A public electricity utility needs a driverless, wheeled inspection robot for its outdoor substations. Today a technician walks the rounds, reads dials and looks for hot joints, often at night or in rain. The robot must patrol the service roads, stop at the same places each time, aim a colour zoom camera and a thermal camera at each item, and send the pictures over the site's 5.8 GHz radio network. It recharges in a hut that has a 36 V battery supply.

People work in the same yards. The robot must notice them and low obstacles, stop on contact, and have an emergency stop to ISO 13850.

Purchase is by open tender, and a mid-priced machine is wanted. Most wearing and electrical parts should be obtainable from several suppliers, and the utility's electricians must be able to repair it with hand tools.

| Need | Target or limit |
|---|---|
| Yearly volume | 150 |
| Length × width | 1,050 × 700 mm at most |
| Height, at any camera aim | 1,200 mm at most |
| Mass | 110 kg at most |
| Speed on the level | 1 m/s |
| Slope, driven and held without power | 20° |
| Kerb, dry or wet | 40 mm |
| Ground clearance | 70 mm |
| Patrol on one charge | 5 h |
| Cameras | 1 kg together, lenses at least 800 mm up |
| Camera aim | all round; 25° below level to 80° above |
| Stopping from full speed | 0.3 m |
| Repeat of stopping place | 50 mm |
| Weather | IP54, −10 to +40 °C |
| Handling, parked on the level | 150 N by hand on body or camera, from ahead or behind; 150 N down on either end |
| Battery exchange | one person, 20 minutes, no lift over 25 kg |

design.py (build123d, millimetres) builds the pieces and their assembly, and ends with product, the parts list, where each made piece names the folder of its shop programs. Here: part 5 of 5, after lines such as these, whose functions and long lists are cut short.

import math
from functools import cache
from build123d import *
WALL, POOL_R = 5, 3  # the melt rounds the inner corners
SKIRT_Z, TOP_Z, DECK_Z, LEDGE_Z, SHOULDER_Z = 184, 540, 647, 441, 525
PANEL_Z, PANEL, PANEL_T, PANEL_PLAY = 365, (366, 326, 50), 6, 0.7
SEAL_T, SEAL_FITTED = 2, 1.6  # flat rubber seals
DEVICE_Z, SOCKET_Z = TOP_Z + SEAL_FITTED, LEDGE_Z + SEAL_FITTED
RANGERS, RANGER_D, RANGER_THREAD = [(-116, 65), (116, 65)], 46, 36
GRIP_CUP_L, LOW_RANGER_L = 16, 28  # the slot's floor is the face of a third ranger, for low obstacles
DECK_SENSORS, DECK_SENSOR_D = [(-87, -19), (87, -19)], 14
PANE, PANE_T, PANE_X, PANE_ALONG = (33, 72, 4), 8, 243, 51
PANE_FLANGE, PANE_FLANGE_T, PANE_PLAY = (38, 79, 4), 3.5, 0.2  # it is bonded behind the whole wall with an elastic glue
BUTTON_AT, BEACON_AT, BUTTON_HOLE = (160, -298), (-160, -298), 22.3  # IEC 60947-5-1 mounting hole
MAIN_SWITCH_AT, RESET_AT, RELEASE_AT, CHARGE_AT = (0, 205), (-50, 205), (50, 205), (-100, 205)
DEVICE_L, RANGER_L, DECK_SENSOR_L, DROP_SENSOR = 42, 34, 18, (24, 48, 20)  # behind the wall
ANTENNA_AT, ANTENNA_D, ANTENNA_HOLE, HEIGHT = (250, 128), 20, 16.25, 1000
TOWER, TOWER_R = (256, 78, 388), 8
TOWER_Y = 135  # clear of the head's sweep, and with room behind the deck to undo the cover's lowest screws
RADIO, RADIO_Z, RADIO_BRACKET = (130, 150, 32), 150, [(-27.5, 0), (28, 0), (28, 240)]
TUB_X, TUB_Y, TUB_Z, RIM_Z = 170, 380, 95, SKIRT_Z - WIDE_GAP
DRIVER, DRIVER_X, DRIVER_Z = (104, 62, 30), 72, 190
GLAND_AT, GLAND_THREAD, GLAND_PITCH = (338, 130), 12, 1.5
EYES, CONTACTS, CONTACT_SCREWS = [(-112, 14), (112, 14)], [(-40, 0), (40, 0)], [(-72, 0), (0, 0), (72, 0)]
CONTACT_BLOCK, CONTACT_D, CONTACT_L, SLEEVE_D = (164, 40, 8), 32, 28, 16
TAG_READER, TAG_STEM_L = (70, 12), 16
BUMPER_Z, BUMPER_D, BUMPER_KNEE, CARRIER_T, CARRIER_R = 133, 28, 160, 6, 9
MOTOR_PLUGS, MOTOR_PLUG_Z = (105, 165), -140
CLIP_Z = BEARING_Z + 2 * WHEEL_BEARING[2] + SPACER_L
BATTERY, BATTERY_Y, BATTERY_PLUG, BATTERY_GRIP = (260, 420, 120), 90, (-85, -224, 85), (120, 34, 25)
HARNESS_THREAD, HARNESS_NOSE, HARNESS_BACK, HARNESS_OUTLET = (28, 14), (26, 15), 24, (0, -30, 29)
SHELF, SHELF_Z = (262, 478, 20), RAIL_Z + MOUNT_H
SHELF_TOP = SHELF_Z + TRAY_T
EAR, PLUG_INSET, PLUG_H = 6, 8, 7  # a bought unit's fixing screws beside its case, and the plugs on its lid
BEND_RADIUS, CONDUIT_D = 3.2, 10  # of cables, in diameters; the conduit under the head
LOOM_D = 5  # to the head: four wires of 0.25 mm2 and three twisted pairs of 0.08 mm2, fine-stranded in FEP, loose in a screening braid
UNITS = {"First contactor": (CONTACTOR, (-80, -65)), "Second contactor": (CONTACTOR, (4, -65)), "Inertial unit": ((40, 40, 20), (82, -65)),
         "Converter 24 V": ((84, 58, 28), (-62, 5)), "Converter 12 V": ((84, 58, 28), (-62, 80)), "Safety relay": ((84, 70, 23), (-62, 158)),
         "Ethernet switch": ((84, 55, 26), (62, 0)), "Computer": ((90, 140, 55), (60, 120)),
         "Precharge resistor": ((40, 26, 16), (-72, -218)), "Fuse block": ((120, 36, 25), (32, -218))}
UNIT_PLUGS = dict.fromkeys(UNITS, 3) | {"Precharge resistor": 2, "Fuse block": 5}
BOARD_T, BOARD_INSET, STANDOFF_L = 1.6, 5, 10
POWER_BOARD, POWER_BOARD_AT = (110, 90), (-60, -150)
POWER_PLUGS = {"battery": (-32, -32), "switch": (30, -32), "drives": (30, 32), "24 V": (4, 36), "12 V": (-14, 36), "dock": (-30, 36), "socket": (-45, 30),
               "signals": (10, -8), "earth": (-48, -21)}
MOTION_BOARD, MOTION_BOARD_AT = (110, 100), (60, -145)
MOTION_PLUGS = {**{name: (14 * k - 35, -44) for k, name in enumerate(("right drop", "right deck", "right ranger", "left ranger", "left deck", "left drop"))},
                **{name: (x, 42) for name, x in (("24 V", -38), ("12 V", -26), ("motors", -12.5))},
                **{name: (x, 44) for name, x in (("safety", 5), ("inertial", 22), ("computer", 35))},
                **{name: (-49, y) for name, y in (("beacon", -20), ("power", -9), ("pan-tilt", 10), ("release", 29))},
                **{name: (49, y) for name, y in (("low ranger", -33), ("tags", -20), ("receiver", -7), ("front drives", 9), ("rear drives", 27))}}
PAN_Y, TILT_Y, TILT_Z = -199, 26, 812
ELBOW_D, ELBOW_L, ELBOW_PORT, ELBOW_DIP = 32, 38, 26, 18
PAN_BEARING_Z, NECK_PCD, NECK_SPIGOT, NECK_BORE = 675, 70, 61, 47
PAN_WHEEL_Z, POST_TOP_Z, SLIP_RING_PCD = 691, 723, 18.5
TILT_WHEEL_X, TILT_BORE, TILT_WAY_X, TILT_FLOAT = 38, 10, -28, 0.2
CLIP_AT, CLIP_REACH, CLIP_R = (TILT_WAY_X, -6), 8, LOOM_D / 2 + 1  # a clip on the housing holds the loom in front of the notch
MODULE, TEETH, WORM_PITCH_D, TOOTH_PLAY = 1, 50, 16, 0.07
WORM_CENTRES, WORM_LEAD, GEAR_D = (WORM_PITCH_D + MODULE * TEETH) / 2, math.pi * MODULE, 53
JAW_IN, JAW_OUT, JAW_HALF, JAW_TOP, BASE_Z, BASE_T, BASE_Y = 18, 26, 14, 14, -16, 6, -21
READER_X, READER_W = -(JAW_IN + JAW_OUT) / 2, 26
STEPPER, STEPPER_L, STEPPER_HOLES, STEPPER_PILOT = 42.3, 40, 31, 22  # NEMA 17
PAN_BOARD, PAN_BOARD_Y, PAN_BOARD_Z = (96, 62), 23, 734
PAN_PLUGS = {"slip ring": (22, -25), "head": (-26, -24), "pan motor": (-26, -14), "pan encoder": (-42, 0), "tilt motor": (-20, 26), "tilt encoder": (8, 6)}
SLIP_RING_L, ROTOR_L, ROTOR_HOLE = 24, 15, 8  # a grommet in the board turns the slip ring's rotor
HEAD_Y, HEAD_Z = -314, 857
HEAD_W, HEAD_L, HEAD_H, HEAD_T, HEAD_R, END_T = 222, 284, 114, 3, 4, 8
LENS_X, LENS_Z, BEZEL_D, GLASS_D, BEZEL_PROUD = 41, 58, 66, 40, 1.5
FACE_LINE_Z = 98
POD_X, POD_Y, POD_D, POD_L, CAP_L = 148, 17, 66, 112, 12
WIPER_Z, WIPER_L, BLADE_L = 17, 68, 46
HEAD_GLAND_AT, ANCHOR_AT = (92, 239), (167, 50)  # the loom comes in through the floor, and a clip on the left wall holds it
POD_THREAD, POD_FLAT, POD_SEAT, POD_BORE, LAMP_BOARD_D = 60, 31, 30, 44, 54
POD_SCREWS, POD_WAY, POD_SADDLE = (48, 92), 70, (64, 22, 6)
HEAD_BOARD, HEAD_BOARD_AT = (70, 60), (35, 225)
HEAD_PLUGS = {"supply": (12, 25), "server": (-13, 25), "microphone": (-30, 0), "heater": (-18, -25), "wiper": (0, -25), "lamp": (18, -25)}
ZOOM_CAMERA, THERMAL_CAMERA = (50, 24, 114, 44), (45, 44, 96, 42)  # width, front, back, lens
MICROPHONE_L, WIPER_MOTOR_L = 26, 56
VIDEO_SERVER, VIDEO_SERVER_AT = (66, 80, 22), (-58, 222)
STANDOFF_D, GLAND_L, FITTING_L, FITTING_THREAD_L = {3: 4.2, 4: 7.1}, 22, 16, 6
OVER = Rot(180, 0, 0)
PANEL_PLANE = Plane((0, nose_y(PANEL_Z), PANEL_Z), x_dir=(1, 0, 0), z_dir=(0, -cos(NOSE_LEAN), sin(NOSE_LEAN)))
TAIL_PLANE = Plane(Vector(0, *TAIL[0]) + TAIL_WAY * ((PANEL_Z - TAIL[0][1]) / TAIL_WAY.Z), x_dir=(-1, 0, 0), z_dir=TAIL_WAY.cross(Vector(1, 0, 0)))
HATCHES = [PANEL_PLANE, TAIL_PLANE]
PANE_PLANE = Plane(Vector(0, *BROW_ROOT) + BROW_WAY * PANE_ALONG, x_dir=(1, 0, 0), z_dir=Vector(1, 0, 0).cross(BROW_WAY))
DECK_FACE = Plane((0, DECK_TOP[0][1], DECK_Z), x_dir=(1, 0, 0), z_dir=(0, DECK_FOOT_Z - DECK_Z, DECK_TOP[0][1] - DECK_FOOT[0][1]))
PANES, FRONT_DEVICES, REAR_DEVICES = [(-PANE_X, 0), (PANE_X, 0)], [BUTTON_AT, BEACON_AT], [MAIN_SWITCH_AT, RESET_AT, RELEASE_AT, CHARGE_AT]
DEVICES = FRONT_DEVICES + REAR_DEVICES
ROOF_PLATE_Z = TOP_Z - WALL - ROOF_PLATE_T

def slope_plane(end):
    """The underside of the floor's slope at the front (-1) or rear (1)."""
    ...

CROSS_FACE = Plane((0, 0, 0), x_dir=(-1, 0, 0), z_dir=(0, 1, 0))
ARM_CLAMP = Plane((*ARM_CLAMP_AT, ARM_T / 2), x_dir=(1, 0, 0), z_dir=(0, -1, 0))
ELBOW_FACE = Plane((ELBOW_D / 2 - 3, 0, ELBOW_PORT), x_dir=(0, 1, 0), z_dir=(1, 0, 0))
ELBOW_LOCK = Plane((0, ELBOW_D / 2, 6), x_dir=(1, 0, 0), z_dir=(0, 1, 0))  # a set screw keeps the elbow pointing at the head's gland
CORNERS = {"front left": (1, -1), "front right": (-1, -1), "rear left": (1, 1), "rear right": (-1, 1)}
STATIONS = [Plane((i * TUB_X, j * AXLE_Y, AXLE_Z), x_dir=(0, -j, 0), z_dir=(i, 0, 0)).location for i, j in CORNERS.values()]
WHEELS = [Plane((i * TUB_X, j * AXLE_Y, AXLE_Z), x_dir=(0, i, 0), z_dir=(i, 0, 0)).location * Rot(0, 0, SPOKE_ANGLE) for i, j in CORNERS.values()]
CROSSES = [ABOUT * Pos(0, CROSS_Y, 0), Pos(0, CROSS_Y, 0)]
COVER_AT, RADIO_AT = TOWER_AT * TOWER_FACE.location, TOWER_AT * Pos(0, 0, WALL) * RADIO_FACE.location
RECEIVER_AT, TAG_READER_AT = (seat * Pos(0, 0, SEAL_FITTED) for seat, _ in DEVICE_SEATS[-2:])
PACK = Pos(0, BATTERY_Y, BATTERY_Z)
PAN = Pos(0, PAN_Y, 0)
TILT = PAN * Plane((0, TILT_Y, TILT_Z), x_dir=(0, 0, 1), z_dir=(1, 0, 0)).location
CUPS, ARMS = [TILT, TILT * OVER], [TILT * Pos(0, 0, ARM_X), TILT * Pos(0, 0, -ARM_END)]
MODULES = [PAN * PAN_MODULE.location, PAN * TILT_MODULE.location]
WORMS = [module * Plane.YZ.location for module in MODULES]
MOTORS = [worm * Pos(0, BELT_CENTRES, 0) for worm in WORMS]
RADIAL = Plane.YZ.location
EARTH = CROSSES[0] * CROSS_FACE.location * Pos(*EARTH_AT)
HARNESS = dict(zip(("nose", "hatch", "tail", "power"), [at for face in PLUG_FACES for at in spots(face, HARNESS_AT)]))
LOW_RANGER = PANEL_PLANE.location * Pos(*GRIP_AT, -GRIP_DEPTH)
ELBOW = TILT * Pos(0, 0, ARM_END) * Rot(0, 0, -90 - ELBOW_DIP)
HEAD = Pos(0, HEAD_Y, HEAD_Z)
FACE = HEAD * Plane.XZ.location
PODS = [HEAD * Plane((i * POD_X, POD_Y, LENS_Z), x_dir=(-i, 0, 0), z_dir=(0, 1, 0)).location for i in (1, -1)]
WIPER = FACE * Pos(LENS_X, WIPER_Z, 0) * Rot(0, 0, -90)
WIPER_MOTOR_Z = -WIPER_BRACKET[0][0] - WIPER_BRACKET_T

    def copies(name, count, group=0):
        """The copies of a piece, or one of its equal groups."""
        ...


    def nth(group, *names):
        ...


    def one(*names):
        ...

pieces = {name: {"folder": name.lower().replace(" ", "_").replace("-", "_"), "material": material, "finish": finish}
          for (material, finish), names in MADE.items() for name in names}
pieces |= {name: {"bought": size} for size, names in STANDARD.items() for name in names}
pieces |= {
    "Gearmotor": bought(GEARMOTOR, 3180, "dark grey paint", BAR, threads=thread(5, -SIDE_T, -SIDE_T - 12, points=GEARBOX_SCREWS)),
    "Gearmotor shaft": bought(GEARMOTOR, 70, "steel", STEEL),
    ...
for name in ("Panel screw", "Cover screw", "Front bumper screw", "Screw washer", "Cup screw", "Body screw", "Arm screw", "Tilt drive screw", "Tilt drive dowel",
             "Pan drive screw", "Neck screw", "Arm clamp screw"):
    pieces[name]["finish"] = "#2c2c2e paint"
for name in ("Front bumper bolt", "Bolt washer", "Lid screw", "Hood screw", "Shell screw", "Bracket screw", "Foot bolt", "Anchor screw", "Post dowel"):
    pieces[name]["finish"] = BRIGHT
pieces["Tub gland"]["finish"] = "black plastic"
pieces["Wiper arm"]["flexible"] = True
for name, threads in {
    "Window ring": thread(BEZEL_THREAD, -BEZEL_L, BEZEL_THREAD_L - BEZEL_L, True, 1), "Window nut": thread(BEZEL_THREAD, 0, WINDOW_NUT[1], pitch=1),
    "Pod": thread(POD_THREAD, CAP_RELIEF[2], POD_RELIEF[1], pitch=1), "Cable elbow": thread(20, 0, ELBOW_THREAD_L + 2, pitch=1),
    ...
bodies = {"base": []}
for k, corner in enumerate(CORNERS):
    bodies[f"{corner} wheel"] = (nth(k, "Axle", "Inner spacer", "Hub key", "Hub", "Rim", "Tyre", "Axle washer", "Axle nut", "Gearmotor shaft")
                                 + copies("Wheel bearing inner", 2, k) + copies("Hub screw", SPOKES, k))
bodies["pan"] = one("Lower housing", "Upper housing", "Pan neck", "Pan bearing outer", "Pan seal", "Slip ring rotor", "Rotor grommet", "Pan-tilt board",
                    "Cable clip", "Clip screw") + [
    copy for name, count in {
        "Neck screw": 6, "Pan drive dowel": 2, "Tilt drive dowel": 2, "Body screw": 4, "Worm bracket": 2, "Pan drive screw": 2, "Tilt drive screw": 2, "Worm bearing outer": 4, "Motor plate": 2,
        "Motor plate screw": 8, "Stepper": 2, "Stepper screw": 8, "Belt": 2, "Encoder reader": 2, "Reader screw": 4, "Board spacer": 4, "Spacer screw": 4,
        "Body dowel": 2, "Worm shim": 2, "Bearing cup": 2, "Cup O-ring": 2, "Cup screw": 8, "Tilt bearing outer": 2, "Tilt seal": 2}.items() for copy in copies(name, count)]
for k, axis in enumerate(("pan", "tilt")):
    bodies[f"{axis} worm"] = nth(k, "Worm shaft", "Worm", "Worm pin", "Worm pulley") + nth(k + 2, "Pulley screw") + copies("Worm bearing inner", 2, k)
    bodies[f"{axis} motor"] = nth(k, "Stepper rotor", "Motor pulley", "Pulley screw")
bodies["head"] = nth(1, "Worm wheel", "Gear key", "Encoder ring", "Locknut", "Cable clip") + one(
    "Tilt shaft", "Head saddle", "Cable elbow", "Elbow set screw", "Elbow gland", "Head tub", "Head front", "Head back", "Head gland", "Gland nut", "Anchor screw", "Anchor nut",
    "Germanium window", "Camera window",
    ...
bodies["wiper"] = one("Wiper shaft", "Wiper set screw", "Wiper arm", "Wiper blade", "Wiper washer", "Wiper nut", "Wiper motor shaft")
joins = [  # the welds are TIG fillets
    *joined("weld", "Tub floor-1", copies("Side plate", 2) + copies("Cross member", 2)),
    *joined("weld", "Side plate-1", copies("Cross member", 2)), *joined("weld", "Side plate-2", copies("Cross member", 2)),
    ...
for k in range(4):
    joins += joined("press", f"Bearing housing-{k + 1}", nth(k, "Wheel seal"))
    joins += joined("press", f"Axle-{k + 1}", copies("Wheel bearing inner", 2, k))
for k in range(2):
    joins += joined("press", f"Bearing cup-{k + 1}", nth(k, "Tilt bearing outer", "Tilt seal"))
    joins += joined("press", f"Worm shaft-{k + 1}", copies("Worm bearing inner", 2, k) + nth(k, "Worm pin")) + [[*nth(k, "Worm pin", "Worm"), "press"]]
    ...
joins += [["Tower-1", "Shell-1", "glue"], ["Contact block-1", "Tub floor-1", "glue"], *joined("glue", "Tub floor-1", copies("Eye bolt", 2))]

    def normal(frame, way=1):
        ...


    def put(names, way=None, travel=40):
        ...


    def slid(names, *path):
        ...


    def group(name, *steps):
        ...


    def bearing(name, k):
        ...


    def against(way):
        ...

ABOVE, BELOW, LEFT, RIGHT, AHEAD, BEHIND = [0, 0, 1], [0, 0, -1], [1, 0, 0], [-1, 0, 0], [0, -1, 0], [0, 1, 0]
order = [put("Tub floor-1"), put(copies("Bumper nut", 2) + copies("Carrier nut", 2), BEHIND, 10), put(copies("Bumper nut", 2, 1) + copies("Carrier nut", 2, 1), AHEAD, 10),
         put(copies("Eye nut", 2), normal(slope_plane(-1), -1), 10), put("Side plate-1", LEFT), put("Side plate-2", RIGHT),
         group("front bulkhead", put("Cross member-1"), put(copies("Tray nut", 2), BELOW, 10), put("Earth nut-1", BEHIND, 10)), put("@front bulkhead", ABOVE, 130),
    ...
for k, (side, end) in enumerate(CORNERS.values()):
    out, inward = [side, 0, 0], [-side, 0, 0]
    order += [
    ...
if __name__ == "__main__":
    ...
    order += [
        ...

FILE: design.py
        group("body", put("Shell-1"), slid("Roof plate-1", (0, 0, PANEL_Z - ROOF_PLATE_Z), (0, 320, 0)), put(copies("Shell rivet nut", 6), BELOW),
              *[step for k, hatch in enumerate(HATCHES) for step in (
                  group(f"frame {k + 1}", put(nth(k, "Hatch frame")), put(copies("Panel rivet nut", 12, k), normal(hatch))), put(f"@frame {k + 1}", normal(hatch)))],
              *[step for k, (x, _) in enumerate(PANES) for step in (
                  group(f"shoulder {k + 1}", put(nth(k, "Shoulder window")), put(nth(k, "Drop sensor"), normal(PANE_PLANE, -1))),
                  slid(f"@shoulder {k + 1}", normal(PANE_PLANE, -PANE_T), (-x, 0, 0), (0, 0, -330)))],
              put(copies("Deck sensor", 2), normal(DECK_FACE)), put(copies("Device seal", len(DEVICES)) + one("Socket seal"), ABOVE),
              put(one("Stop button", "Beacon", "Main switch", "Reset button", "Brake button", "Charging socket", "Antenna socket"), ABOVE, 60),
              *[slid(nut, (0, 0, -45), (-x, 0, 0), (0, 0, -330)) for nut, (x, _) in zip(copies("Device nut", 2) + one("Socket nut"), (*FRONT_DEVICES, ANTENNA_AT))],
              put(copies("Device nut", len(DEVICES))[2:], BELOW, 380),
              put("Antenna-1", ABOVE), put(copies("Tower sleeve", 4), ABOVE), put("@tower", ABOVE, 130), put(copies("Tower washer", 4), BELOW), put(copies("Tower screw", 4), BELOW)),
        put("@body", ABOVE, 500), put(copies("Shell washer", 6), BELOW, 20), put(copies("Shell screw", 6), BELOW, 30), put(copies("Deck grommet", 5), ABOVE),
        put("Signal plug-1", AHEAD), put(["Signal plug-3", "Power plug-1"], BEHIND)]
    for k, axis in enumerate(("pan", "tilt")):
        along = normal(WORMS[k])
        order += [
            group(f"{axis} worm shaft", put(nth(k, "Worm shaft")), put(nth(k, "Worm"), along, 70), put(nth(k, "Worm pin"), normal(WORMS[k] * RADIAL), 20),
                  put(bearing("Worm", 2 * k), against(along)), put(bearing("Worm", 2 * k + 1), along)),
            group(f"{axis} belt stage", put(nth(k, "Belt")), {"put": nth(k, "Motor pulley"), "from": along, "travel": 20}, {"put": nth(k, "Worm pulley"), "from": along, "travel": 20}),
            group(f"{axis} drive", put(nth(k, "Worm bracket")), put(f"@{axis} worm shaft", along, 60), put(nth(k, "Worm shim"), along), put(nth(k, "Encoder reader"), normal(MODULES[k])),
                  put(copies("Reader screw", 2, k), normal(MODULES[k])), put(nth(k, "Motor plate"), along), put(copies("Motor plate screw", 4, k), along),
                  put(nth(k, "Stepper", "Stepper rotor"), against(along)), put(copies("Stepper screw", 4, k), along), put(f"@{axis} belt stage", along),
                  put(nth(k, "Pulley screw") + nth(k + 2, "Pulley screw"), normal(WORMS[k] * RADIAL), 15))]
    order += [
        group("neck", put("Pan neck-1"), put(bearing("Pan", 0), ABOVE), put("Pan seal-1", BELOW)),
        group("cross shaft", put("Tilt shaft-1"), put("Gear key-2", ABOVE), put("Worm wheel-2", RIGHT, 110), put("Encoder ring-2", RIGHT, 90), put("Locknut-2", RIGHT, 90)),
        *[group(f"cup {k + 1}", put(nth(k, "Bearing cup")), put(nth(k, "Tilt seal"), out), put(bearing("Tilt", k), against(out)), put(nth(k, "Cup O-ring"), against(out)))
          for k, out in enumerate((LEFT, RIGHT))],
        group("tilt unit", put("Upper housing-1"), put("Cable clip-1", BELOW, 70), put("Clip screw-1", BELOW, 70),
              put("@cup 2", RIGHT), put(copies("Cup screw", 4, 1), RIGHT), put("@cross shaft", LEFT, 130), put("@cup 1", LEFT),
              put(copies("Cup screw", 4), LEFT), put("@tilt drive", BELOW, 70), put(copies("Tilt drive dowel", 2), LEFT), put(copies("Tilt drive screw", 2), LEFT)),

        group("pan-tilt unit", put("Lower housing-1"), put("@neck", BELOW), put(copies("Neck screw", 6), BELOW), put("Pan post-1", BELOW, 90), put("Wheel spacer-1", ABOVE, 80),
              slid("Gear key-1", (0, 8, 0), (0, 0, 70)), put("Worm wheel-1", ABOVE, 70), put("Encoder ring-1", ABOVE, 60), put("Locknut-1", ABOVE, 60),
              put(one("Slip ring", "Slip ring rotor"), ABOVE, 60), put(copies("Slip ring screw", 3), ABOVE), slid("@pan drive", (0, -2.6, 0), (0, 0, 80)),
              put(copies("Pan drive dowel", 2), BELOW), put(copies("Pan drive screw", 2), BELOW), put(copies("Board spacer", 4), ABOVE, 80),
              group("board", put("Pan-tilt board-1"), put("Rotor grommet-1", ABOVE, 10)), put("@board", ABOVE), put(copies("Spacer screw", 4), ABOVE),
              put("Pan foot-1", BELOW, 50), put(copies("Pan post screw", 4), BELOW), put(copies("Body dowel", 2), ABOVE), put("@tilt unit", ABOVE),
              put(copies("Body screw", 4), ABOVE, 80),
              put(copies("Arm key", 2), ABOVE, 15), put("Tilt arm-1", LEFT), put("Tilt arm-2", RIGHT), put("Head saddle-1", ABOVE), put(copies("Arm screw", 2), LEFT),
              put(copies("Arm screw", 2, 1), RIGHT), put(copies("Arm clamp screw", 2), normal(ARMS[0] * ARM_CLAMP.location)), put(copies("Head dowel", 2), ABOVE)),
        put("@pan-tilt unit", ABOVE), put(copies("Foot bolt", 4), ABOVE),
        put("Cable elbow-1", LEFT), put("Elbow set screw-1", normal(ELBOW * ELBOW_LOCK.location), 10), put("Elbow gland-1", normal(ELBOW * ELBOW_FACE.location)),
        group("lamp", put("Pod-1"), put("Lamp board-1", AHEAD), put("Reflector-1", AHEAD),
              group("lamp front", put("Lamp cap-1"), put("Lamp glass-1", BEHIND), put("Lamp pad-1", BEHIND), put("Cap O-ring-1", BEHIND)), put("@lamp front", AHEAD)),
        group("microphone pod", put("Microphone cap-1"), put("Microphone-1", AHEAD), put("Cap O-ring-2", BEHIND), put("Pod-2", BEHIND)),
        group("wiper drive", put("Wiper bracket-1"), put(one("Wiper motor", "Wiper motor shaft"), BEHIND), put(copies("Wiper motor screw", 2), AHEAD),
              put("Wiper shaft-1", AHEAD), put("Wiper set screw-1", normal(WIPER * RADIAL), 10)),
        group("camera head", put("Head tub-1"), put(copies("Head standoff", 4) + copies("Server stud", 2), BELOW, 15), put("Head front-1", AHEAD), put("Head back-1", BEHIND),
              put("Wiper bush-1", BEHIND), put("Wiper O-ring-1", BEHIND), put(copies("Window ring", 2), AHEAD), put(copies("Window nut", 2), BEHIND),
              put(one("Germanium window", "Camera window"), AHEAD), slid("@wiper drive", (0, 35, 0), (0, 0, 130)), put(copies("Wiper bracket screw", 2), ABOVE),
              group("wiper blade", put("Wiper arm-1"), put("Wiper blade-1", BEHIND)), put("@wiper blade", AHEAD), put("Wiper washer-1", AHEAD), put("Wiper nut-1", AHEAD),
              put("Pod saddle-1", LEFT), put("@lamp", LEFT), put(copies("Pod screw", 2), RIGHT), put("Pod saddle-2", RIGHT), put("@microphone pod", RIGHT),
              put(copies("Pod screw", 2, 1), LEFT), put("Cable bush-1", RIGHT), put("Cable bush-2", LEFT),
              put("Head gland-1", BELOW), put("Gland nut-1", ABOVE), put(copies("Tilt stop", 2), BELOW), put(one("Heater", "Desiccant"), ABOVE, 130)),
        put("@camera head", ABOVE), put("Anchor screw-1", LEFT), put("Cable clip-2", RIGHT, 20), put("Anchor nut-1", RIGHT, 20),
        group("cameras", put("Camera sled-1"), put(one("Zoom camera", "Thermal camera"), ABOVE), put(copies("Camera screw", 8), BELOW)),
        slid("@cameras", (0, 14, 0), (0, 0, 130)), put(copies("Head bolt", 4), ABOVE), put(one("Video server", "Head board"), ABOVE, 130),
        put(copies("Server nut", 2) + copies("Head board screw", 4), ABOVE), put("Lid gasket-1", ABOVE), put(copies("Lid sleeve", 8), ABOVE),
        group("lid", put("Head lid-1"), put(copies("Hood standoff", 4), BELOW, 15)), put("@lid", ABOVE), put(copies("Lid screw", 8), ABOVE),
        put("Hood-1", ABOVE), put(copies("Hood screw", 4), ABOVE),
        group("hatch", put("Front panel-1"), put(one("Panel gasket", "Grip cup"), normal(PANEL_PLANE, -1)), put("Low ranger-1", normal(PANEL_PLANE, -1)),
              put(copies("Ranger seal", 2), normal(PANEL_PLANE)), put(copies("Ranger", 2), normal(PANEL_PLANE)), put(copies("Ranger nut", 2), normal(PANEL_PLANE, -1))),
        group("strap", put("Battery strap-1"), put("Pull handle-1", AHEAD), put(copies("Handle screw", 2), BEHIND)),
        group("pack", put("Battery-1"), put(copies("Strap pad", 2), ABOVE), put("@strap", ABOVE, 200)), put("@pack", AHEAD, 760), put(copies("Strap screw", 2), ABOVE),
        group("rear hatch", put("Rear panel-1"), put("Panel gasket-2", normal(TAIL_PLANE, -1))),
        put("@rear hatch", normal(TAIL_PLANE)), put(copies("Panel screw", 12, 1), normal(TAIL_PLANE)),
        put("Signal plug-2", AHEAD), put("@hatch", normal(PANEL_PLANE), 60), put(copies("Panel screw", 12), normal(PANEL_PLANE))]

    # -------------------------------------------------------------- motion

    def hinge(name, on, moves, frame, axis=None, **more):
        return {"name": name, "type": "hinge", "on": on, "moves": moves, "at": list(frame.position), "axis": axis or normal(frame), **more}

    joints = [hinge(f"{corner} wheel", "base", f"{corner} wheel", WHEELS[k] * Pos(0, 0, CLIP_Z / 2), LEFT) for k, corner in enumerate(CORNERS)]
    joints += [hinge("pan", "base", "pan", PAN * Pos(0, 0, PAN_BEARING_Z)), hinge("tilt", "pan", "head", TILT, RIGHT, range=[-30, 90]),
               hinge("wiper", "head", "wiper", WIPER, BEHIND, range=[0, 120])]
    couples = []
    for k, axis in enumerate(("pan", "tilt")):
        joints += [hinge(f"{axis} worm", "pan", f"{axis} worm", WORMS[k]), hinge(f"{axis} motor", "pan", f"{axis} motor", MOTORS[k])]
        couples += [{"follows": f"{axis} worm", "drive": axis, "ratio": TEETH * (1, -1)[k], "between": nth(k, "Worm", "Worm wheel")},
                    {"follows": f"{axis} motor", "drive": f"{axis} worm", "between": nth(k, "Motor pulley", "Worm pulley"), "belt": f"Belt-{k + 1}"}]
    # The centre of mass lies 325 high, midway between the axles: the robot tips at 30 degrees. The brakes hold 0.75 N m x 40 = 30 N m a wheel, 33 with the
    # gears' friction, and the drivers brake no harder. On a slope of 25 degrees the lower two alone hold 430 N against a pull of 390, and the upper two stay down.
    # Downhill, as the inertial unit tells, the speed is held to 0.6 m/s from 10 degrees and to 0.2 m/s from 20: it stops within 0.2 m and 0.12 m.
    # From rest it climbs a step of 50, or 30 if wet; one of 70 takes a run-up at 0.5 to 0.7 m/s.
    # Wheels: 0.64 N m x 40 x 0.9. Pan and tilt: the stepper's torque x 2 x 50 x 0.35, with 0.23 N m at pan's 1000 rpm, 0.35 N m at tilt's 500 rpm
    # and 0.45 N m at rest; the self-locking worms hold both without power.
    drives = [{"joint": f"{corner} wheel", "by": nth(k, "Gearmotor", "Gearmotor shaft"), "rated": 23, "peak": 45, "speed": 450, "brake": True} for k, corner in enumerate(CORNERS)]
    drives += [{"joint": "pan", "by": nth(0, "Stepper", "Stepper rotor"), "rated": 8, "peak": 14, "speed": 60},
               {"joint": "tilt", "by": nth(1, "Stepper", "Stepper rotor"), "rated": 12, "peak": 15, "speed": 30},
               {"joint": "wiper", "by": one("Wiper motor", "Wiper motor shaft"), "rated": 0.3, "peak": 0.5, "speed": 150}]

    # Supply. The 36 V 50 Ah pack gives 50 A. Power board: 30 A fuse, main switch, then three branches.
    #   36 V: two contactors in series, a fuse block with 15 A and a 2 x 2.5 mm2 cable for each wheel driver, the four set to draw 22 A together (44 A peak);
    #     from each driver one cable with the phases and the brake, one for the encoder. The first contactor charges the drivers through 10 ohms,
    #     and the second bridges the resistor 0.5 s later.
    #   24 V 6 A converter behind a 7.5 A fuse: computer, radio, safety relay; through a 2.5 A fuse on the motion board and two ways of the slip ring the
    #     pan-tilt board's controller and its two encoder inputs; through its 2 A fuse the head board (wiper's encoder and park switch, lamp and heater switches,
    #     12 V for video server, cameras and microphone); through a 2 A fuse the brake button.
    #   24 V for the motors, through the safety relay's second output: through a slow 2.5 A fuse on the motion board and two ways of their own to the stepper drivers
    #     (set to 1.5 A a phase, 0.8 A each from the rail) and on through a slow 1.5 A fuse to the wiper bridge; and through a 2 A fuse, the motion board's brake switch
    #     and two cores of the CAN leads to the four brakes (0.3 A each).
    #   12 V 8 A converter behind a 5 A fuse: Ethernet switch, and through a 2 A fuse the motion board (CAN to the drivers; the three rangers, deck and drop
    #     sensors, tag reader, satellite receiver, inertial unit, beacon).
    #   The charging contacts are rigid, and the dock's plates are sprung. They and the charging socket each reach the pack through an ideal diode and then a 10 A fuse,
    #     ahead of the main switch: a flat pack charges, and the contacts are dead outside the dock.
    #     A switch in each input, fed from that input, stays open while the pack's thermistor reads below 0 C.
    #   One wire of 6 mm2 bonds the 0 V rail to the frame, from a screw terminal to a screw of its own: it outlasts the 30 A fuse.
    # Data. RS-485 and CAN have a TVS array at every socket. On each board, sockets that take the same plug have their supply on the same pins.
    #   The RS-485 receivers are fail-safe, and read an idle line as high; each driver is held off until its controller runs.
    # Stop. The button and both bumper edges break the two channels of the safety relay: both contactors open, two cores of the CAN leads drop the drivers'
    #   safe-torque-off inputs, pan, tilt and wiper lose their supply, and the spring brakes close. The relay reads both contactors' mirror contacts, and doesn't
    #   reset if one has welded. After the stop button only the reset button starts it again. After an edge the motion board may ask once for 2 s of muting
    #   of that edge, and backs off at a crawl; the other edge and the button stay live. While the brake button is held the brakes are open and the robot
    #   can be pushed; with a flat pack it works from the charging socket, unless the cells are below 0 C.
    #   Pan and tilt back off by 5 degrees when an encoder lags 2 degrees behind its motor.
    #   The low ranger's field of 120 x 60 degrees covers the road over the robot's width, and holds a thing 100 high until it is 0.39 m from the front edge;
    #   from full speed the robot stops in 0.23 m. Near anything, and backwards, it crawls at 0.15 m/s, from which it stops within an edge's 20 of rubber.
    # Way. The satellite receiver gives the place to 20 mm, corrected over the radio; tags in the road mark the inspection stops and the dock.
    def cable(d, start, end, *corners, on=("base",), finish="black rubber", sleeved=None):
        """From one plug to another; a plug is a place whose z looks out. A number in place of the first or last corner is the length of the straight lead."""
        corners = [start.position + Vector(normal(start)) * corners[0], *map(Vector, corners[1:-1]), end.position + Vector(normal(end)) * corners[-1]]
        points = [start.position, *corners, end.position]
        ways = [(b - a).normalized() for a, b in zip(points, points[1:])]
        through = [(0, points[0], ways[0])]
        for k, corner in enumerate(corners):
            before, after = ways[k], ways[k + 1]
            half, radius = math.radians(before.get_angle(after)) / 2, BEND_RADIUS * (CONDUIT_D if k == sleeved else d)
            middle = corner + (after - before).normalized() * radius * (1 / math.cos(half) - 1)
            through += [(k, corner - before * radius * math.tan(half), before), (k, middle, (before + after).normalized()), (k, corner + after * radius * math.tan(half), after)]
        through.append((len(corners), points[-1], ways[-1]))
        return {"d": d, "finish": finish, "through": [[on[min(k, len(on) - 1)], list(at), list(way)] for k, at, way in through]}

    def hop(d, start, end, z, *corners, **more):
        """Between two plugs that look up, at one height."""
        return cable(d, start, end, z - start.position.Z, *[(*corner, z) for corner in corners], z - end.position.Z, **more)

    def socket(frame, size, k, aside=0, plugs=3):
        return frame * Pos(k * size[0] / (plugs + 1) + aside, PLUG_INSET - size[1] / 2, size[2] + PLUG_H)

    def at_unit(name, k, aside=0):
        return socket(Pos(*UNITS[name][1], SHELF_TOP), UNITS[name][0], k, aside, UNIT_PLUGS[name])

    def at_device(at):
        return Pos(*at, DEVICE_Z - DEVICE_L) * OVER

    def at_plug(name, x=0, y=0):
        """A place in the outlet of a harness plug."""
        return facing((HARNESS[name] * Pos(*HARNESS_OUTLET)).position + (x, y, 0), BELOW)

    def at_socket(name, x=0, z=0):
        """A place on the back of a harness socket."""
        return Pos(x, 0, z) * HARNESS[name] * Pos(0, 0, -HARNESS_BACK) * OVER

    def at_driver(side, end, k, aside=0):
        """k runs from the inner plug (-1) to the outer one (1)."""
        return socket(CROSSES[end > 0] * CROSS_FACE.location * Pos(-side * end * DRIVER_X, DRIVER_Z), DRIVER, -side * end * k, -side * end * aside)

    def facing(at, way):
        return Plane(at, z_dir=way).location

    def in_tower(*points):
        return [(x, TOWER_Y + y, z) for x, y, z in points]

    def in_pan(*points):
        return [(x, PAN_Y + y, z) for x, y, z in points]

    def in_head(*points):
        return [(x, HEAD_Y + y, HEAD_Z + z) for x, y, z in points]

    power = {name: Pos(*POWER_BOARD_AT, SHELF_Z + STANDOFF_L + BOARD_T) * Pos(*at) for name, at in POWER_PLUGS.items()}
    motion = {name: Pos(*MOTION_BOARD_AT, SHELF_Z + STANDOFF_L + BOARD_T) * Pos(*at) for name, at in MOTION_PLUGS.items()}
    pan = {name: PAN * Pos(0, PAN_BOARD_Y, PAN_BOARD_Z + BOARD_T) * Pos(*at) for name, at in PAN_PLUGS.items()}
    head = {name: HEAD * Pos(*HEAD_BOARD_AT, STANDOFF_L + BOARD_T) * Pos(*at) for name, at in HEAD_PLUGS.items()}
    server = [socket(HEAD * Pos(*VIDEO_SERVER_AT, HEAD_T), VIDEO_SERVER, k) for k in (-1, 0, 1)]
    RED, ORANGE, GREY = "#a82020 rubber", "#d86a14 rubber", "#70747a rubber"

    def to_board(d, start, lead, plug, z, *corners, finish=GREY):
        """It ends from the height z in a plug that looks up or down."""
        return cable(d, start, plug, lead, *corners, abs(z - plug.position.Z), finish=finish)

    def loop(d, start, plug, z, **more):
        """From a device in the shell down to the height z, and up into a harness plug."""
        return to_board(d, start, start.position.Z - z, plug, z, **more)

    # The cables run beside the battery's way to the hatch. Their ties, small plug bodies and ring terminals aren't drawn
    cables = [
        cable(9, PACK * facing(BATTERY_PLUG, AHEAD), power["battery"], 131, (-92, -265, 440), 58, finish=RED),
        cable(5, power["earth"], EARTH * Pos(0, 0, 5), 42, (-112, -278, 420), (-153, -300, 400), 24, finish="#3f9a3a rubber"),
        hop(8, power["drives"], at_unit("First contactor", -1), 453, finish=RED),
        hop(8, at_unit("First contactor", 1), at_unit("Second contactor", -1), 453, finish=RED),
        hop(8, at_unit("Second contactor", 1), at_unit("Fuse block", 0), 453, finish=RED),
        hop(3, at_unit("First contactor", 1, -5), at_unit("Precharge resistor", -0.5), 438, finish=RED),
        hop(3, at_unit("Precharge resistor", 0.5), at_unit("Second contactor", 1, -5), 438, finish=RED),
        hop(4, power["24 V"], at_unit("Converter 24 V", -1), 434, (-104, -96), (-104, -60), finish=RED),
        hop(4, power["12 V"], at_unit("Converter 12 V", -1), 428, (-112, -98), (-112, 30), finish=RED),
        hop(3, power["signals"], motion["power"], 406, finish=GREY),
        hop(4, at_unit("Converter 24 V", 1), at_unit("Computer", -1), 452, finish=RED),
        hop(4, at_unit("Converter 24 V", 0, -4), at_unit("Safety relay", -1, -6), 436, finish=RED),
        hop(4, at_unit("Converter 24 V", 0, 4), motion["24 V"], 432, (-15, -35), (30, -62), finish=RED),
        hop(4, at_unit("Converter 12 V", 1), at_unit("Ethernet switch", -1, -4), 426, finish=RED),
        hop(4, at_unit("Converter 12 V", 0), motion["12 V"], 438, (36, -60), finish=RED),
        hop(4, at_unit("Safety relay", -1), at_unit("First contactor", 0), 442, finish=GREY),
        hop(4, at_unit("Safety relay", -1, 6), at_unit("Second contactor", 0), 443, finish=GREY),
        hop(4, at_unit("Safety relay", 1, 6), motion["safety"], 457, finish=GREY),
        hop(4, at_unit("Safety relay", 1, 2), motion["motors"], 447, finish=RED),
        hop(3, at_unit("Inertial unit", 0), motion["inertial"], 414, finish=GREY),
        hop(3, at_unit("Computer", 1), motion["computer"], 448, finish=GREY),
        hop(4, at_unit("Computer", 0), at_unit("Ethernet switch", 1), 452, finish=GREY),
        cable(4, at_unit("Ethernet switch", -1, 4), PAN * Pos(-3.5, 0, POST_TOP_Z - SLIP_RING_L) * OVER, 62, 223, finish=GREY),
        cable(5, motion["pan-tilt"], PAN * Pos(3, 0, POST_TOP_Z - SLIP_RING_L) * OVER, 80, 233, finish=RED),
        to_board(4, TAG_READER_AT * Pos(0, 0, -TAG_STEM_L) * OVER, 80, motion["tags"], 424, (146, 0, 190), (146, -120, 424)),
        # From the four harness sockets to the tray
        to_board(9, at_socket("power", 3), 32, power["switch"], 470, finish=RED),
        to_board(5, at_socket("power", -6), 18, power["socket"], 462, (-105, 160, 470), finish=RED),
        to_board(3, at_socket("tail", -6, -4), 14, at_unit("Safety relay", 1, -6), 450),
        to_board(3, at_socket("tail", 0, 6), 14, motion["release"], 490),
        to_board(4, at_socket("tail", 6), 14, motion["receiver"], 470, (109, 170, 476)),
        to_board(4, at_socket("tail", -5, 2), 20, at_unit("Converter 24 V", 1, -6), 462),
        to_board(4, at_socket("tail", 0, -4), 20, at_unit("Ethernet switch", 0), 464),
        to_board(4, at_socket("nose", -7), 16, at_unit("Safety relay", 1, -2), 488, (-56, -150, 488)),
        to_board(3, at_socket("nose", -3, -6), 14, motion["beacon"], 446),
        to_board(4, at_socket("hatch", 0, 5), 14, motion["low ranger"], 478),
        # The shell's leads end in three plugs and the front panel's in a fourth. They hang in loops, and are plugged in sight, just behind the hatches.
        loop(9, at_device(MAIN_SWITCH_AT), at_plug("power", 3), 414, finish=RED),
        loop(5, at_device(CHARGE_AT), at_plug("power", -6), 420, finish=RED),
        loop(3, at_device(RESET_AT), at_plug("tail", -6), 426),
        loop(3, at_device(RELEASE_AT), at_plug("tail", 6), 414),
        loop(4, at_device(BUTTON_AT), at_plug("nose", 6), 392),
        loop(3, at_device(BEACON_AT), at_plug("nose", -6), 414),
        to_board(4, LOW_RANGER * Pos(0, 0, -LOW_RANGER_L) * OVER, 24, at_plug("hatch", 0, 5), 250, (-30, -270, 250), (40, -240, 250)),
        to_board(4, RECEIVER_AT * Pos(0, 0, -DEVICE_L) * OVER, 20, at_plug("tail", 0, -5), 420, *in_tower((-88, -9, 820), (-88, -9, 610), (0, -1, 590), (0, -1, 470)), (20, 230, 420)),
        to_board(4, socket(RADIO_AT, RADIO, -1), 15, at_plug("tail"), 415, *in_tower((-32, -29, 595), (-6, -6, 572), (-6, -6, 468)), (16, 230, 415)),
        to_board(4, socket(RADIO_AT, RADIO, 0), 15, at_plug("tail", 0, 5), 410, *in_tower((0, -29, 595), (0, -13, 572), (0, -13, 466)), (25, 240, 414)),
        cable(5, socket(RADIO_AT, RADIO, 1), Pos(*ANTENNA_AT, SOCKET_Z - 20) * OVER, 17, *in_tower((32, -31, 595), (6, -5, 572), (6, -5, 502)),
              (88, 128, 510), (114, 128, 529), (178, 128, 529), (178, 128, 402), 19)]
    for k, (side, end) in enumerate(CORNERS.values()):
        name, edge_y = "left" if side > 0 else "right", TUB_Y + (4 if end > 0 else 34)

        def mirrored(*points):
            return [(side * x, end * y, z) for x, y, z in points]

        motor_plugs = [STATIONS[k] * Pos(x, 0, MOTOR_PLUG_Z) * OVER for x in MOTOR_PLUGS]
        along_tray = [(122, -190, 440), (122, 250, 444)] if end > 0 else []
        cables += [
            cable(6.5, motor_plugs[0], at_driver(side, end, 1), 23, *mirrored((7, 250, 126), (104, 250, 122), (104, 353, 122)), 22, finish=ORANGE),
            cable(4, motor_plugs[1], at_driver(side, end, 0), 15, *mirrored((15, 25, 110), (15, 262, 110), (94, 262, 118), (94, 346, 118)), 15, finish=GREY),
            cable(7, at_unit("Fuse block", side * (3 - end) / 2), at_driver(side, end, -1, 5), 40 + 8 * end, *mirrored(*along_tray, (141, 305, 444), (141, 354, 222)), 23, finish=RED),
            cable(4, facing(mirrored((215, edge_y, BUMPER_Z + 6))[0], (0, -end, 0)), at_unit("Safety relay", 0, 2 * side + 4 * end), 18,
                  *mirrored((208, *GLAND_AT), (147, *GLAND_AT), (147, GLAND_AT[0], 250), (147, 286, 380), (85, 250, 448)), 45)]
        if end < 0:
            cables += [
                to_board(4, PANEL_PLANE.location * Pos(*RANGERS[side > 0], SEAL_FITTED - RANGER_L) * OVER, 18, at_plug("hatch", 5 * side), 290, *mirrored((110, 310, 290))),
                to_board(3, DECK_FACE.location * Pos(*DECK_SENSORS[side > 0], -DECK_SENSOR_L) * OVER, 12, at_plug("nose", 2 * side, 5), 420, *mirrored((72, 285, 420))),
                to_board(3, PANE_PLANE.location * Pos(*PANES[side > 0], -WALL - PANE_FLANGE_T - DROP_SENSOR[2]) * OVER, 14, at_plug("nose", 2 * side, -5), 404,
                         *mirrored((178, 258, 466), (172, 318, 404))),
                to_board(4, at_socket("hatch", 5 * side), 14, motion[f"{name} ranger"], 472),
                to_board(3, at_socket("nose", 5, 2 * side), 14, motion[f"{name} deck"], 464 + 2 * side),
                to_board(3, at_socket("nose", 1, 5 * side), 14, motion[f"{name} drop"], 464 + 6 * side)]
        else:
            cables += [cable(4, slope_plane(1).location * Pos(*CONTACTS[side < 0], CONTACT_BLOCK[2] - CONTACT_L) * OVER, power["dock"] * Pos(2.5 * side, 0), 14,
                             *mirrored((153, 322, 142), (153, 296, 420), (70, 255, 448)), 84 + 2 * side, finish=RED)]
        if side > 0:
            cables += [cable(5, motion["rear drives" if end > 0 else "front drives"], at_driver(1, end, -1, -2), 52,
                             *mirrored((114, 262, 434), (134, 300, 400), (134, 349, 208), (44, 349, 208)), 18, finish=GREY),
                       cable(5, at_driver(1, end, -1, -7), at_driver(-1, end, -1, -7), 19, 19, finish=GREY)]
    IN_PAN, IN_HEAD = {"on": ("pan",), "finish": GREY}, {"on": ("head",), "finish": GREY}
    CONDUIT_LEAD, CONDUIT_DROP, LOOM_X, LOOM_Z = 7, 78, HEAD_W / 2 - HEAD_T - CLIP_R, ANCHOR_AT[1] + CLIP_REACH
    cables += [
        hop(3, PAN * Pos(0, 0, POST_TOP_Z + ROTOR_L), pan["slip ring"], 749, **IN_PAN),
        cable(3, MOTORS[0] * Pos(8, 0, JAW_OUT - STEPPER_L) * OVER, pan["pan motor"], 11, 10, **IN_PAN),
        hop(2.5, MODULES[0] * Pos(READER_X, 0, JAW_TOP + BOARD_T + 3), pan["pan encoder"], 751, (-42, PAN_Y - WORM_CENTRES), **IN_PAN),
        # The three leads of the upper housing have 100 to spare, so that they are plugged with it lifted; their loops lie clear of belts and worms
        cable(3, MOTORS[1] * Pos(0, 0, JAW_OUT - STEPPER_L) * OVER, pan["tilt motor"], 10.5,
              *in_pan((-16.5, 53, 755), (-44, 53, 755), (-44, 12, 755), (-20, 12, 755)), 19.4, **IN_PAN),
        cable(2.5, MODULES[1] * Pos(READER_X, 0, JAW_TOP + BOARD_T + 3), pan["tilt encoder"], 8.5,
              *in_pan((-3, 48, 754), (42, 48, 754), (42, 10, 754), (8, 10, 754)), 18.4, **IN_PAN),
        # The loom is clipped with the head at mid-stroke, and lies free in shaft, elbow and conduit: 60 degrees each way twist the 410 between its two clips.
        # Its crimped contacts go into their housing after it is drawn in.
        cable(LOOM_D, pan["head"] * facing((0, 0, 2.7), AHEAD), head["supply"], 51.5,
              *in_pan((-32, -52.5, 699), (-43, -21, 699), (TILT_WAY_X, -26, TILT_Z - CLIP_R), (TILT_WAY_X, 3, TILT_Z - CLIP_R), (TILT_WAY_X, TILT_Y, TILT_Z)),
              *[(ELBOW * Pos(x, 0, ELBOW_PORT)).position for x in (-2, ELBOW_FACE.origin.X + FITTING_L + CONDUIT_LEAD)],
              *in_head((*HEAD_GLAND_AT, -CONDUIT_DROP), (*HEAD_GLAND_AT, LOOM_Z), (LOOM_X, 190, LOOM_Z), (LOOM_X, 145, LOOM_Z), (64, 145, LOOM_Z)),
              LOOM_Z - STANDOFF_L - BOARD_T, on=("pan",) * 6 + ("head",), sleeved=8),
        cable(CONDUIT_D, ELBOW * ELBOW_FACE.location * Pos(0, 0, FITTING_L), HEAD * Pos(*HEAD_GLAND_AT, -FITTING_L) * OVER, CONDUIT_LEAD, CONDUIT_DROP - FITTING_L, on=("head",)),
        *[cable(4, HEAD * facing((x, back + 4, LENS_Z), BEHIND), plug, 30, 26, **IN_HEAD) for x, back, plug in ((LENS_X, ZOOM_CAMERA[2], server[2]), (-LENS_X, THERMAL_CAMERA[2], server[1]))],
        hop(4, server[0], head["server"], HEAD_Z + 48, **IN_HEAD),
        cable(3, PODS[0] * Pos(0, 0, POD_SEAT), head["lamp"], POD_WAY - POD_SEAT, *in_head((90, POD_Y + POD_WAY, LENS_Z), (90, 170, 40)), 28, **IN_HEAD),
        cable(3, PODS[1] * Pos(0, 0, MICROPHONE_L), head["microphone"], POD_WAY - MICROPHONE_L, *in_head((-90, POD_Y + POD_WAY, LENS_Z), (-90, 160, 40)), 28, **IN_HEAD),
        cable(3, FACE * Pos(LENS_X, WIPER_Z, WIPER_MOTOR_Z - WIPER_MOTOR_L) * OVER, head["wiper"], 12, *in_head((82, 98, WIPER_Z), (82, 175, 30)), 18, **IN_HEAD),
        cable(3, HEAD * Pos(-60, 70, HEAD_T + 2), head["heater"], 12, *in_head((-84, 90, 18), (-84, 150, 26)), 14, **IN_HEAD)]

    product = {
        "name": "Substation inspection robot",
        "yearly": 150,
        "pieces": pieces,
        "bodies": bodies,
        "joins": joins,
        "joints": joints,
        "couples": couples,
        "bends": [["Wiper blade-1", other] for other in ("Camera window-1", "Window ring-1", "Window ring-2")],
        "drives": drives,
        "rolls": {"along": AHEAD, "wheels": [[f"{corner} wheel", f"Tyre-{k + 1}"] for k, corner in enumerate(CORNERS)]},
        "tools": [{"on": "Camera sled-1", "at": [0, HEAD_Y + 60, HEAD_Z + LENS_Z], "payload_kg": 1}],
        "cables": cables,
        "order": order,
        "show": [{"move": {"roll": 600}, "seconds": 1.5}, {"move": {"pan": -60, "tilt": 35}, "seconds": 1.3}, {"light": True, "seconds": 0.4},
                 {"move": {"wiper": 120}, "seconds": 0.8}, {"move": {"wiper": 0}, "seconds": 0.8}, {"move": {"pan": 60, "tilt": -25}, "seconds": 2},
                 {"move": {"pan": 0, "tilt": 0, "roll": 1000}, "seconds": 1.2}],
        "spec": {"size": [604, 918, HEIGHT], "grams": 90000, "volts": 36, "ip": 54, "run_hours": 5,
                 "hot": {"Heater-1": 30},  # it only keeps frost and mist off the cameras; its thermostat opens at 30 C
                 "loads": [{"on": "Front carrier-1", "newtons": 150, "way": BELOW, "at": [270, -394, BUMPER_Z + CARRIER_T / 2]},
                           {"on": "Rear carrier-1", "newtons": 150, "way": BELOW, "at": [258, 350, BUMPER_Z + CARRIER_T / 2]},
                           {"on": "Tower-1", "newtons": 150, "way": AHEAD, "at": [0, TOWER_Y + TOWER[1] / 2, TOP_Z + TOWER[2] - 30]},
                           {"on": "Head front-1", "newtons": 150, "way": BEHIND, "at": [0, HEAD_Y, HEAD_Z + FACE_LINE_Z]},
                           *[{"joint": drive["joint"], "newton_metres": drive["peak"]} for drive in drives]]},
    }
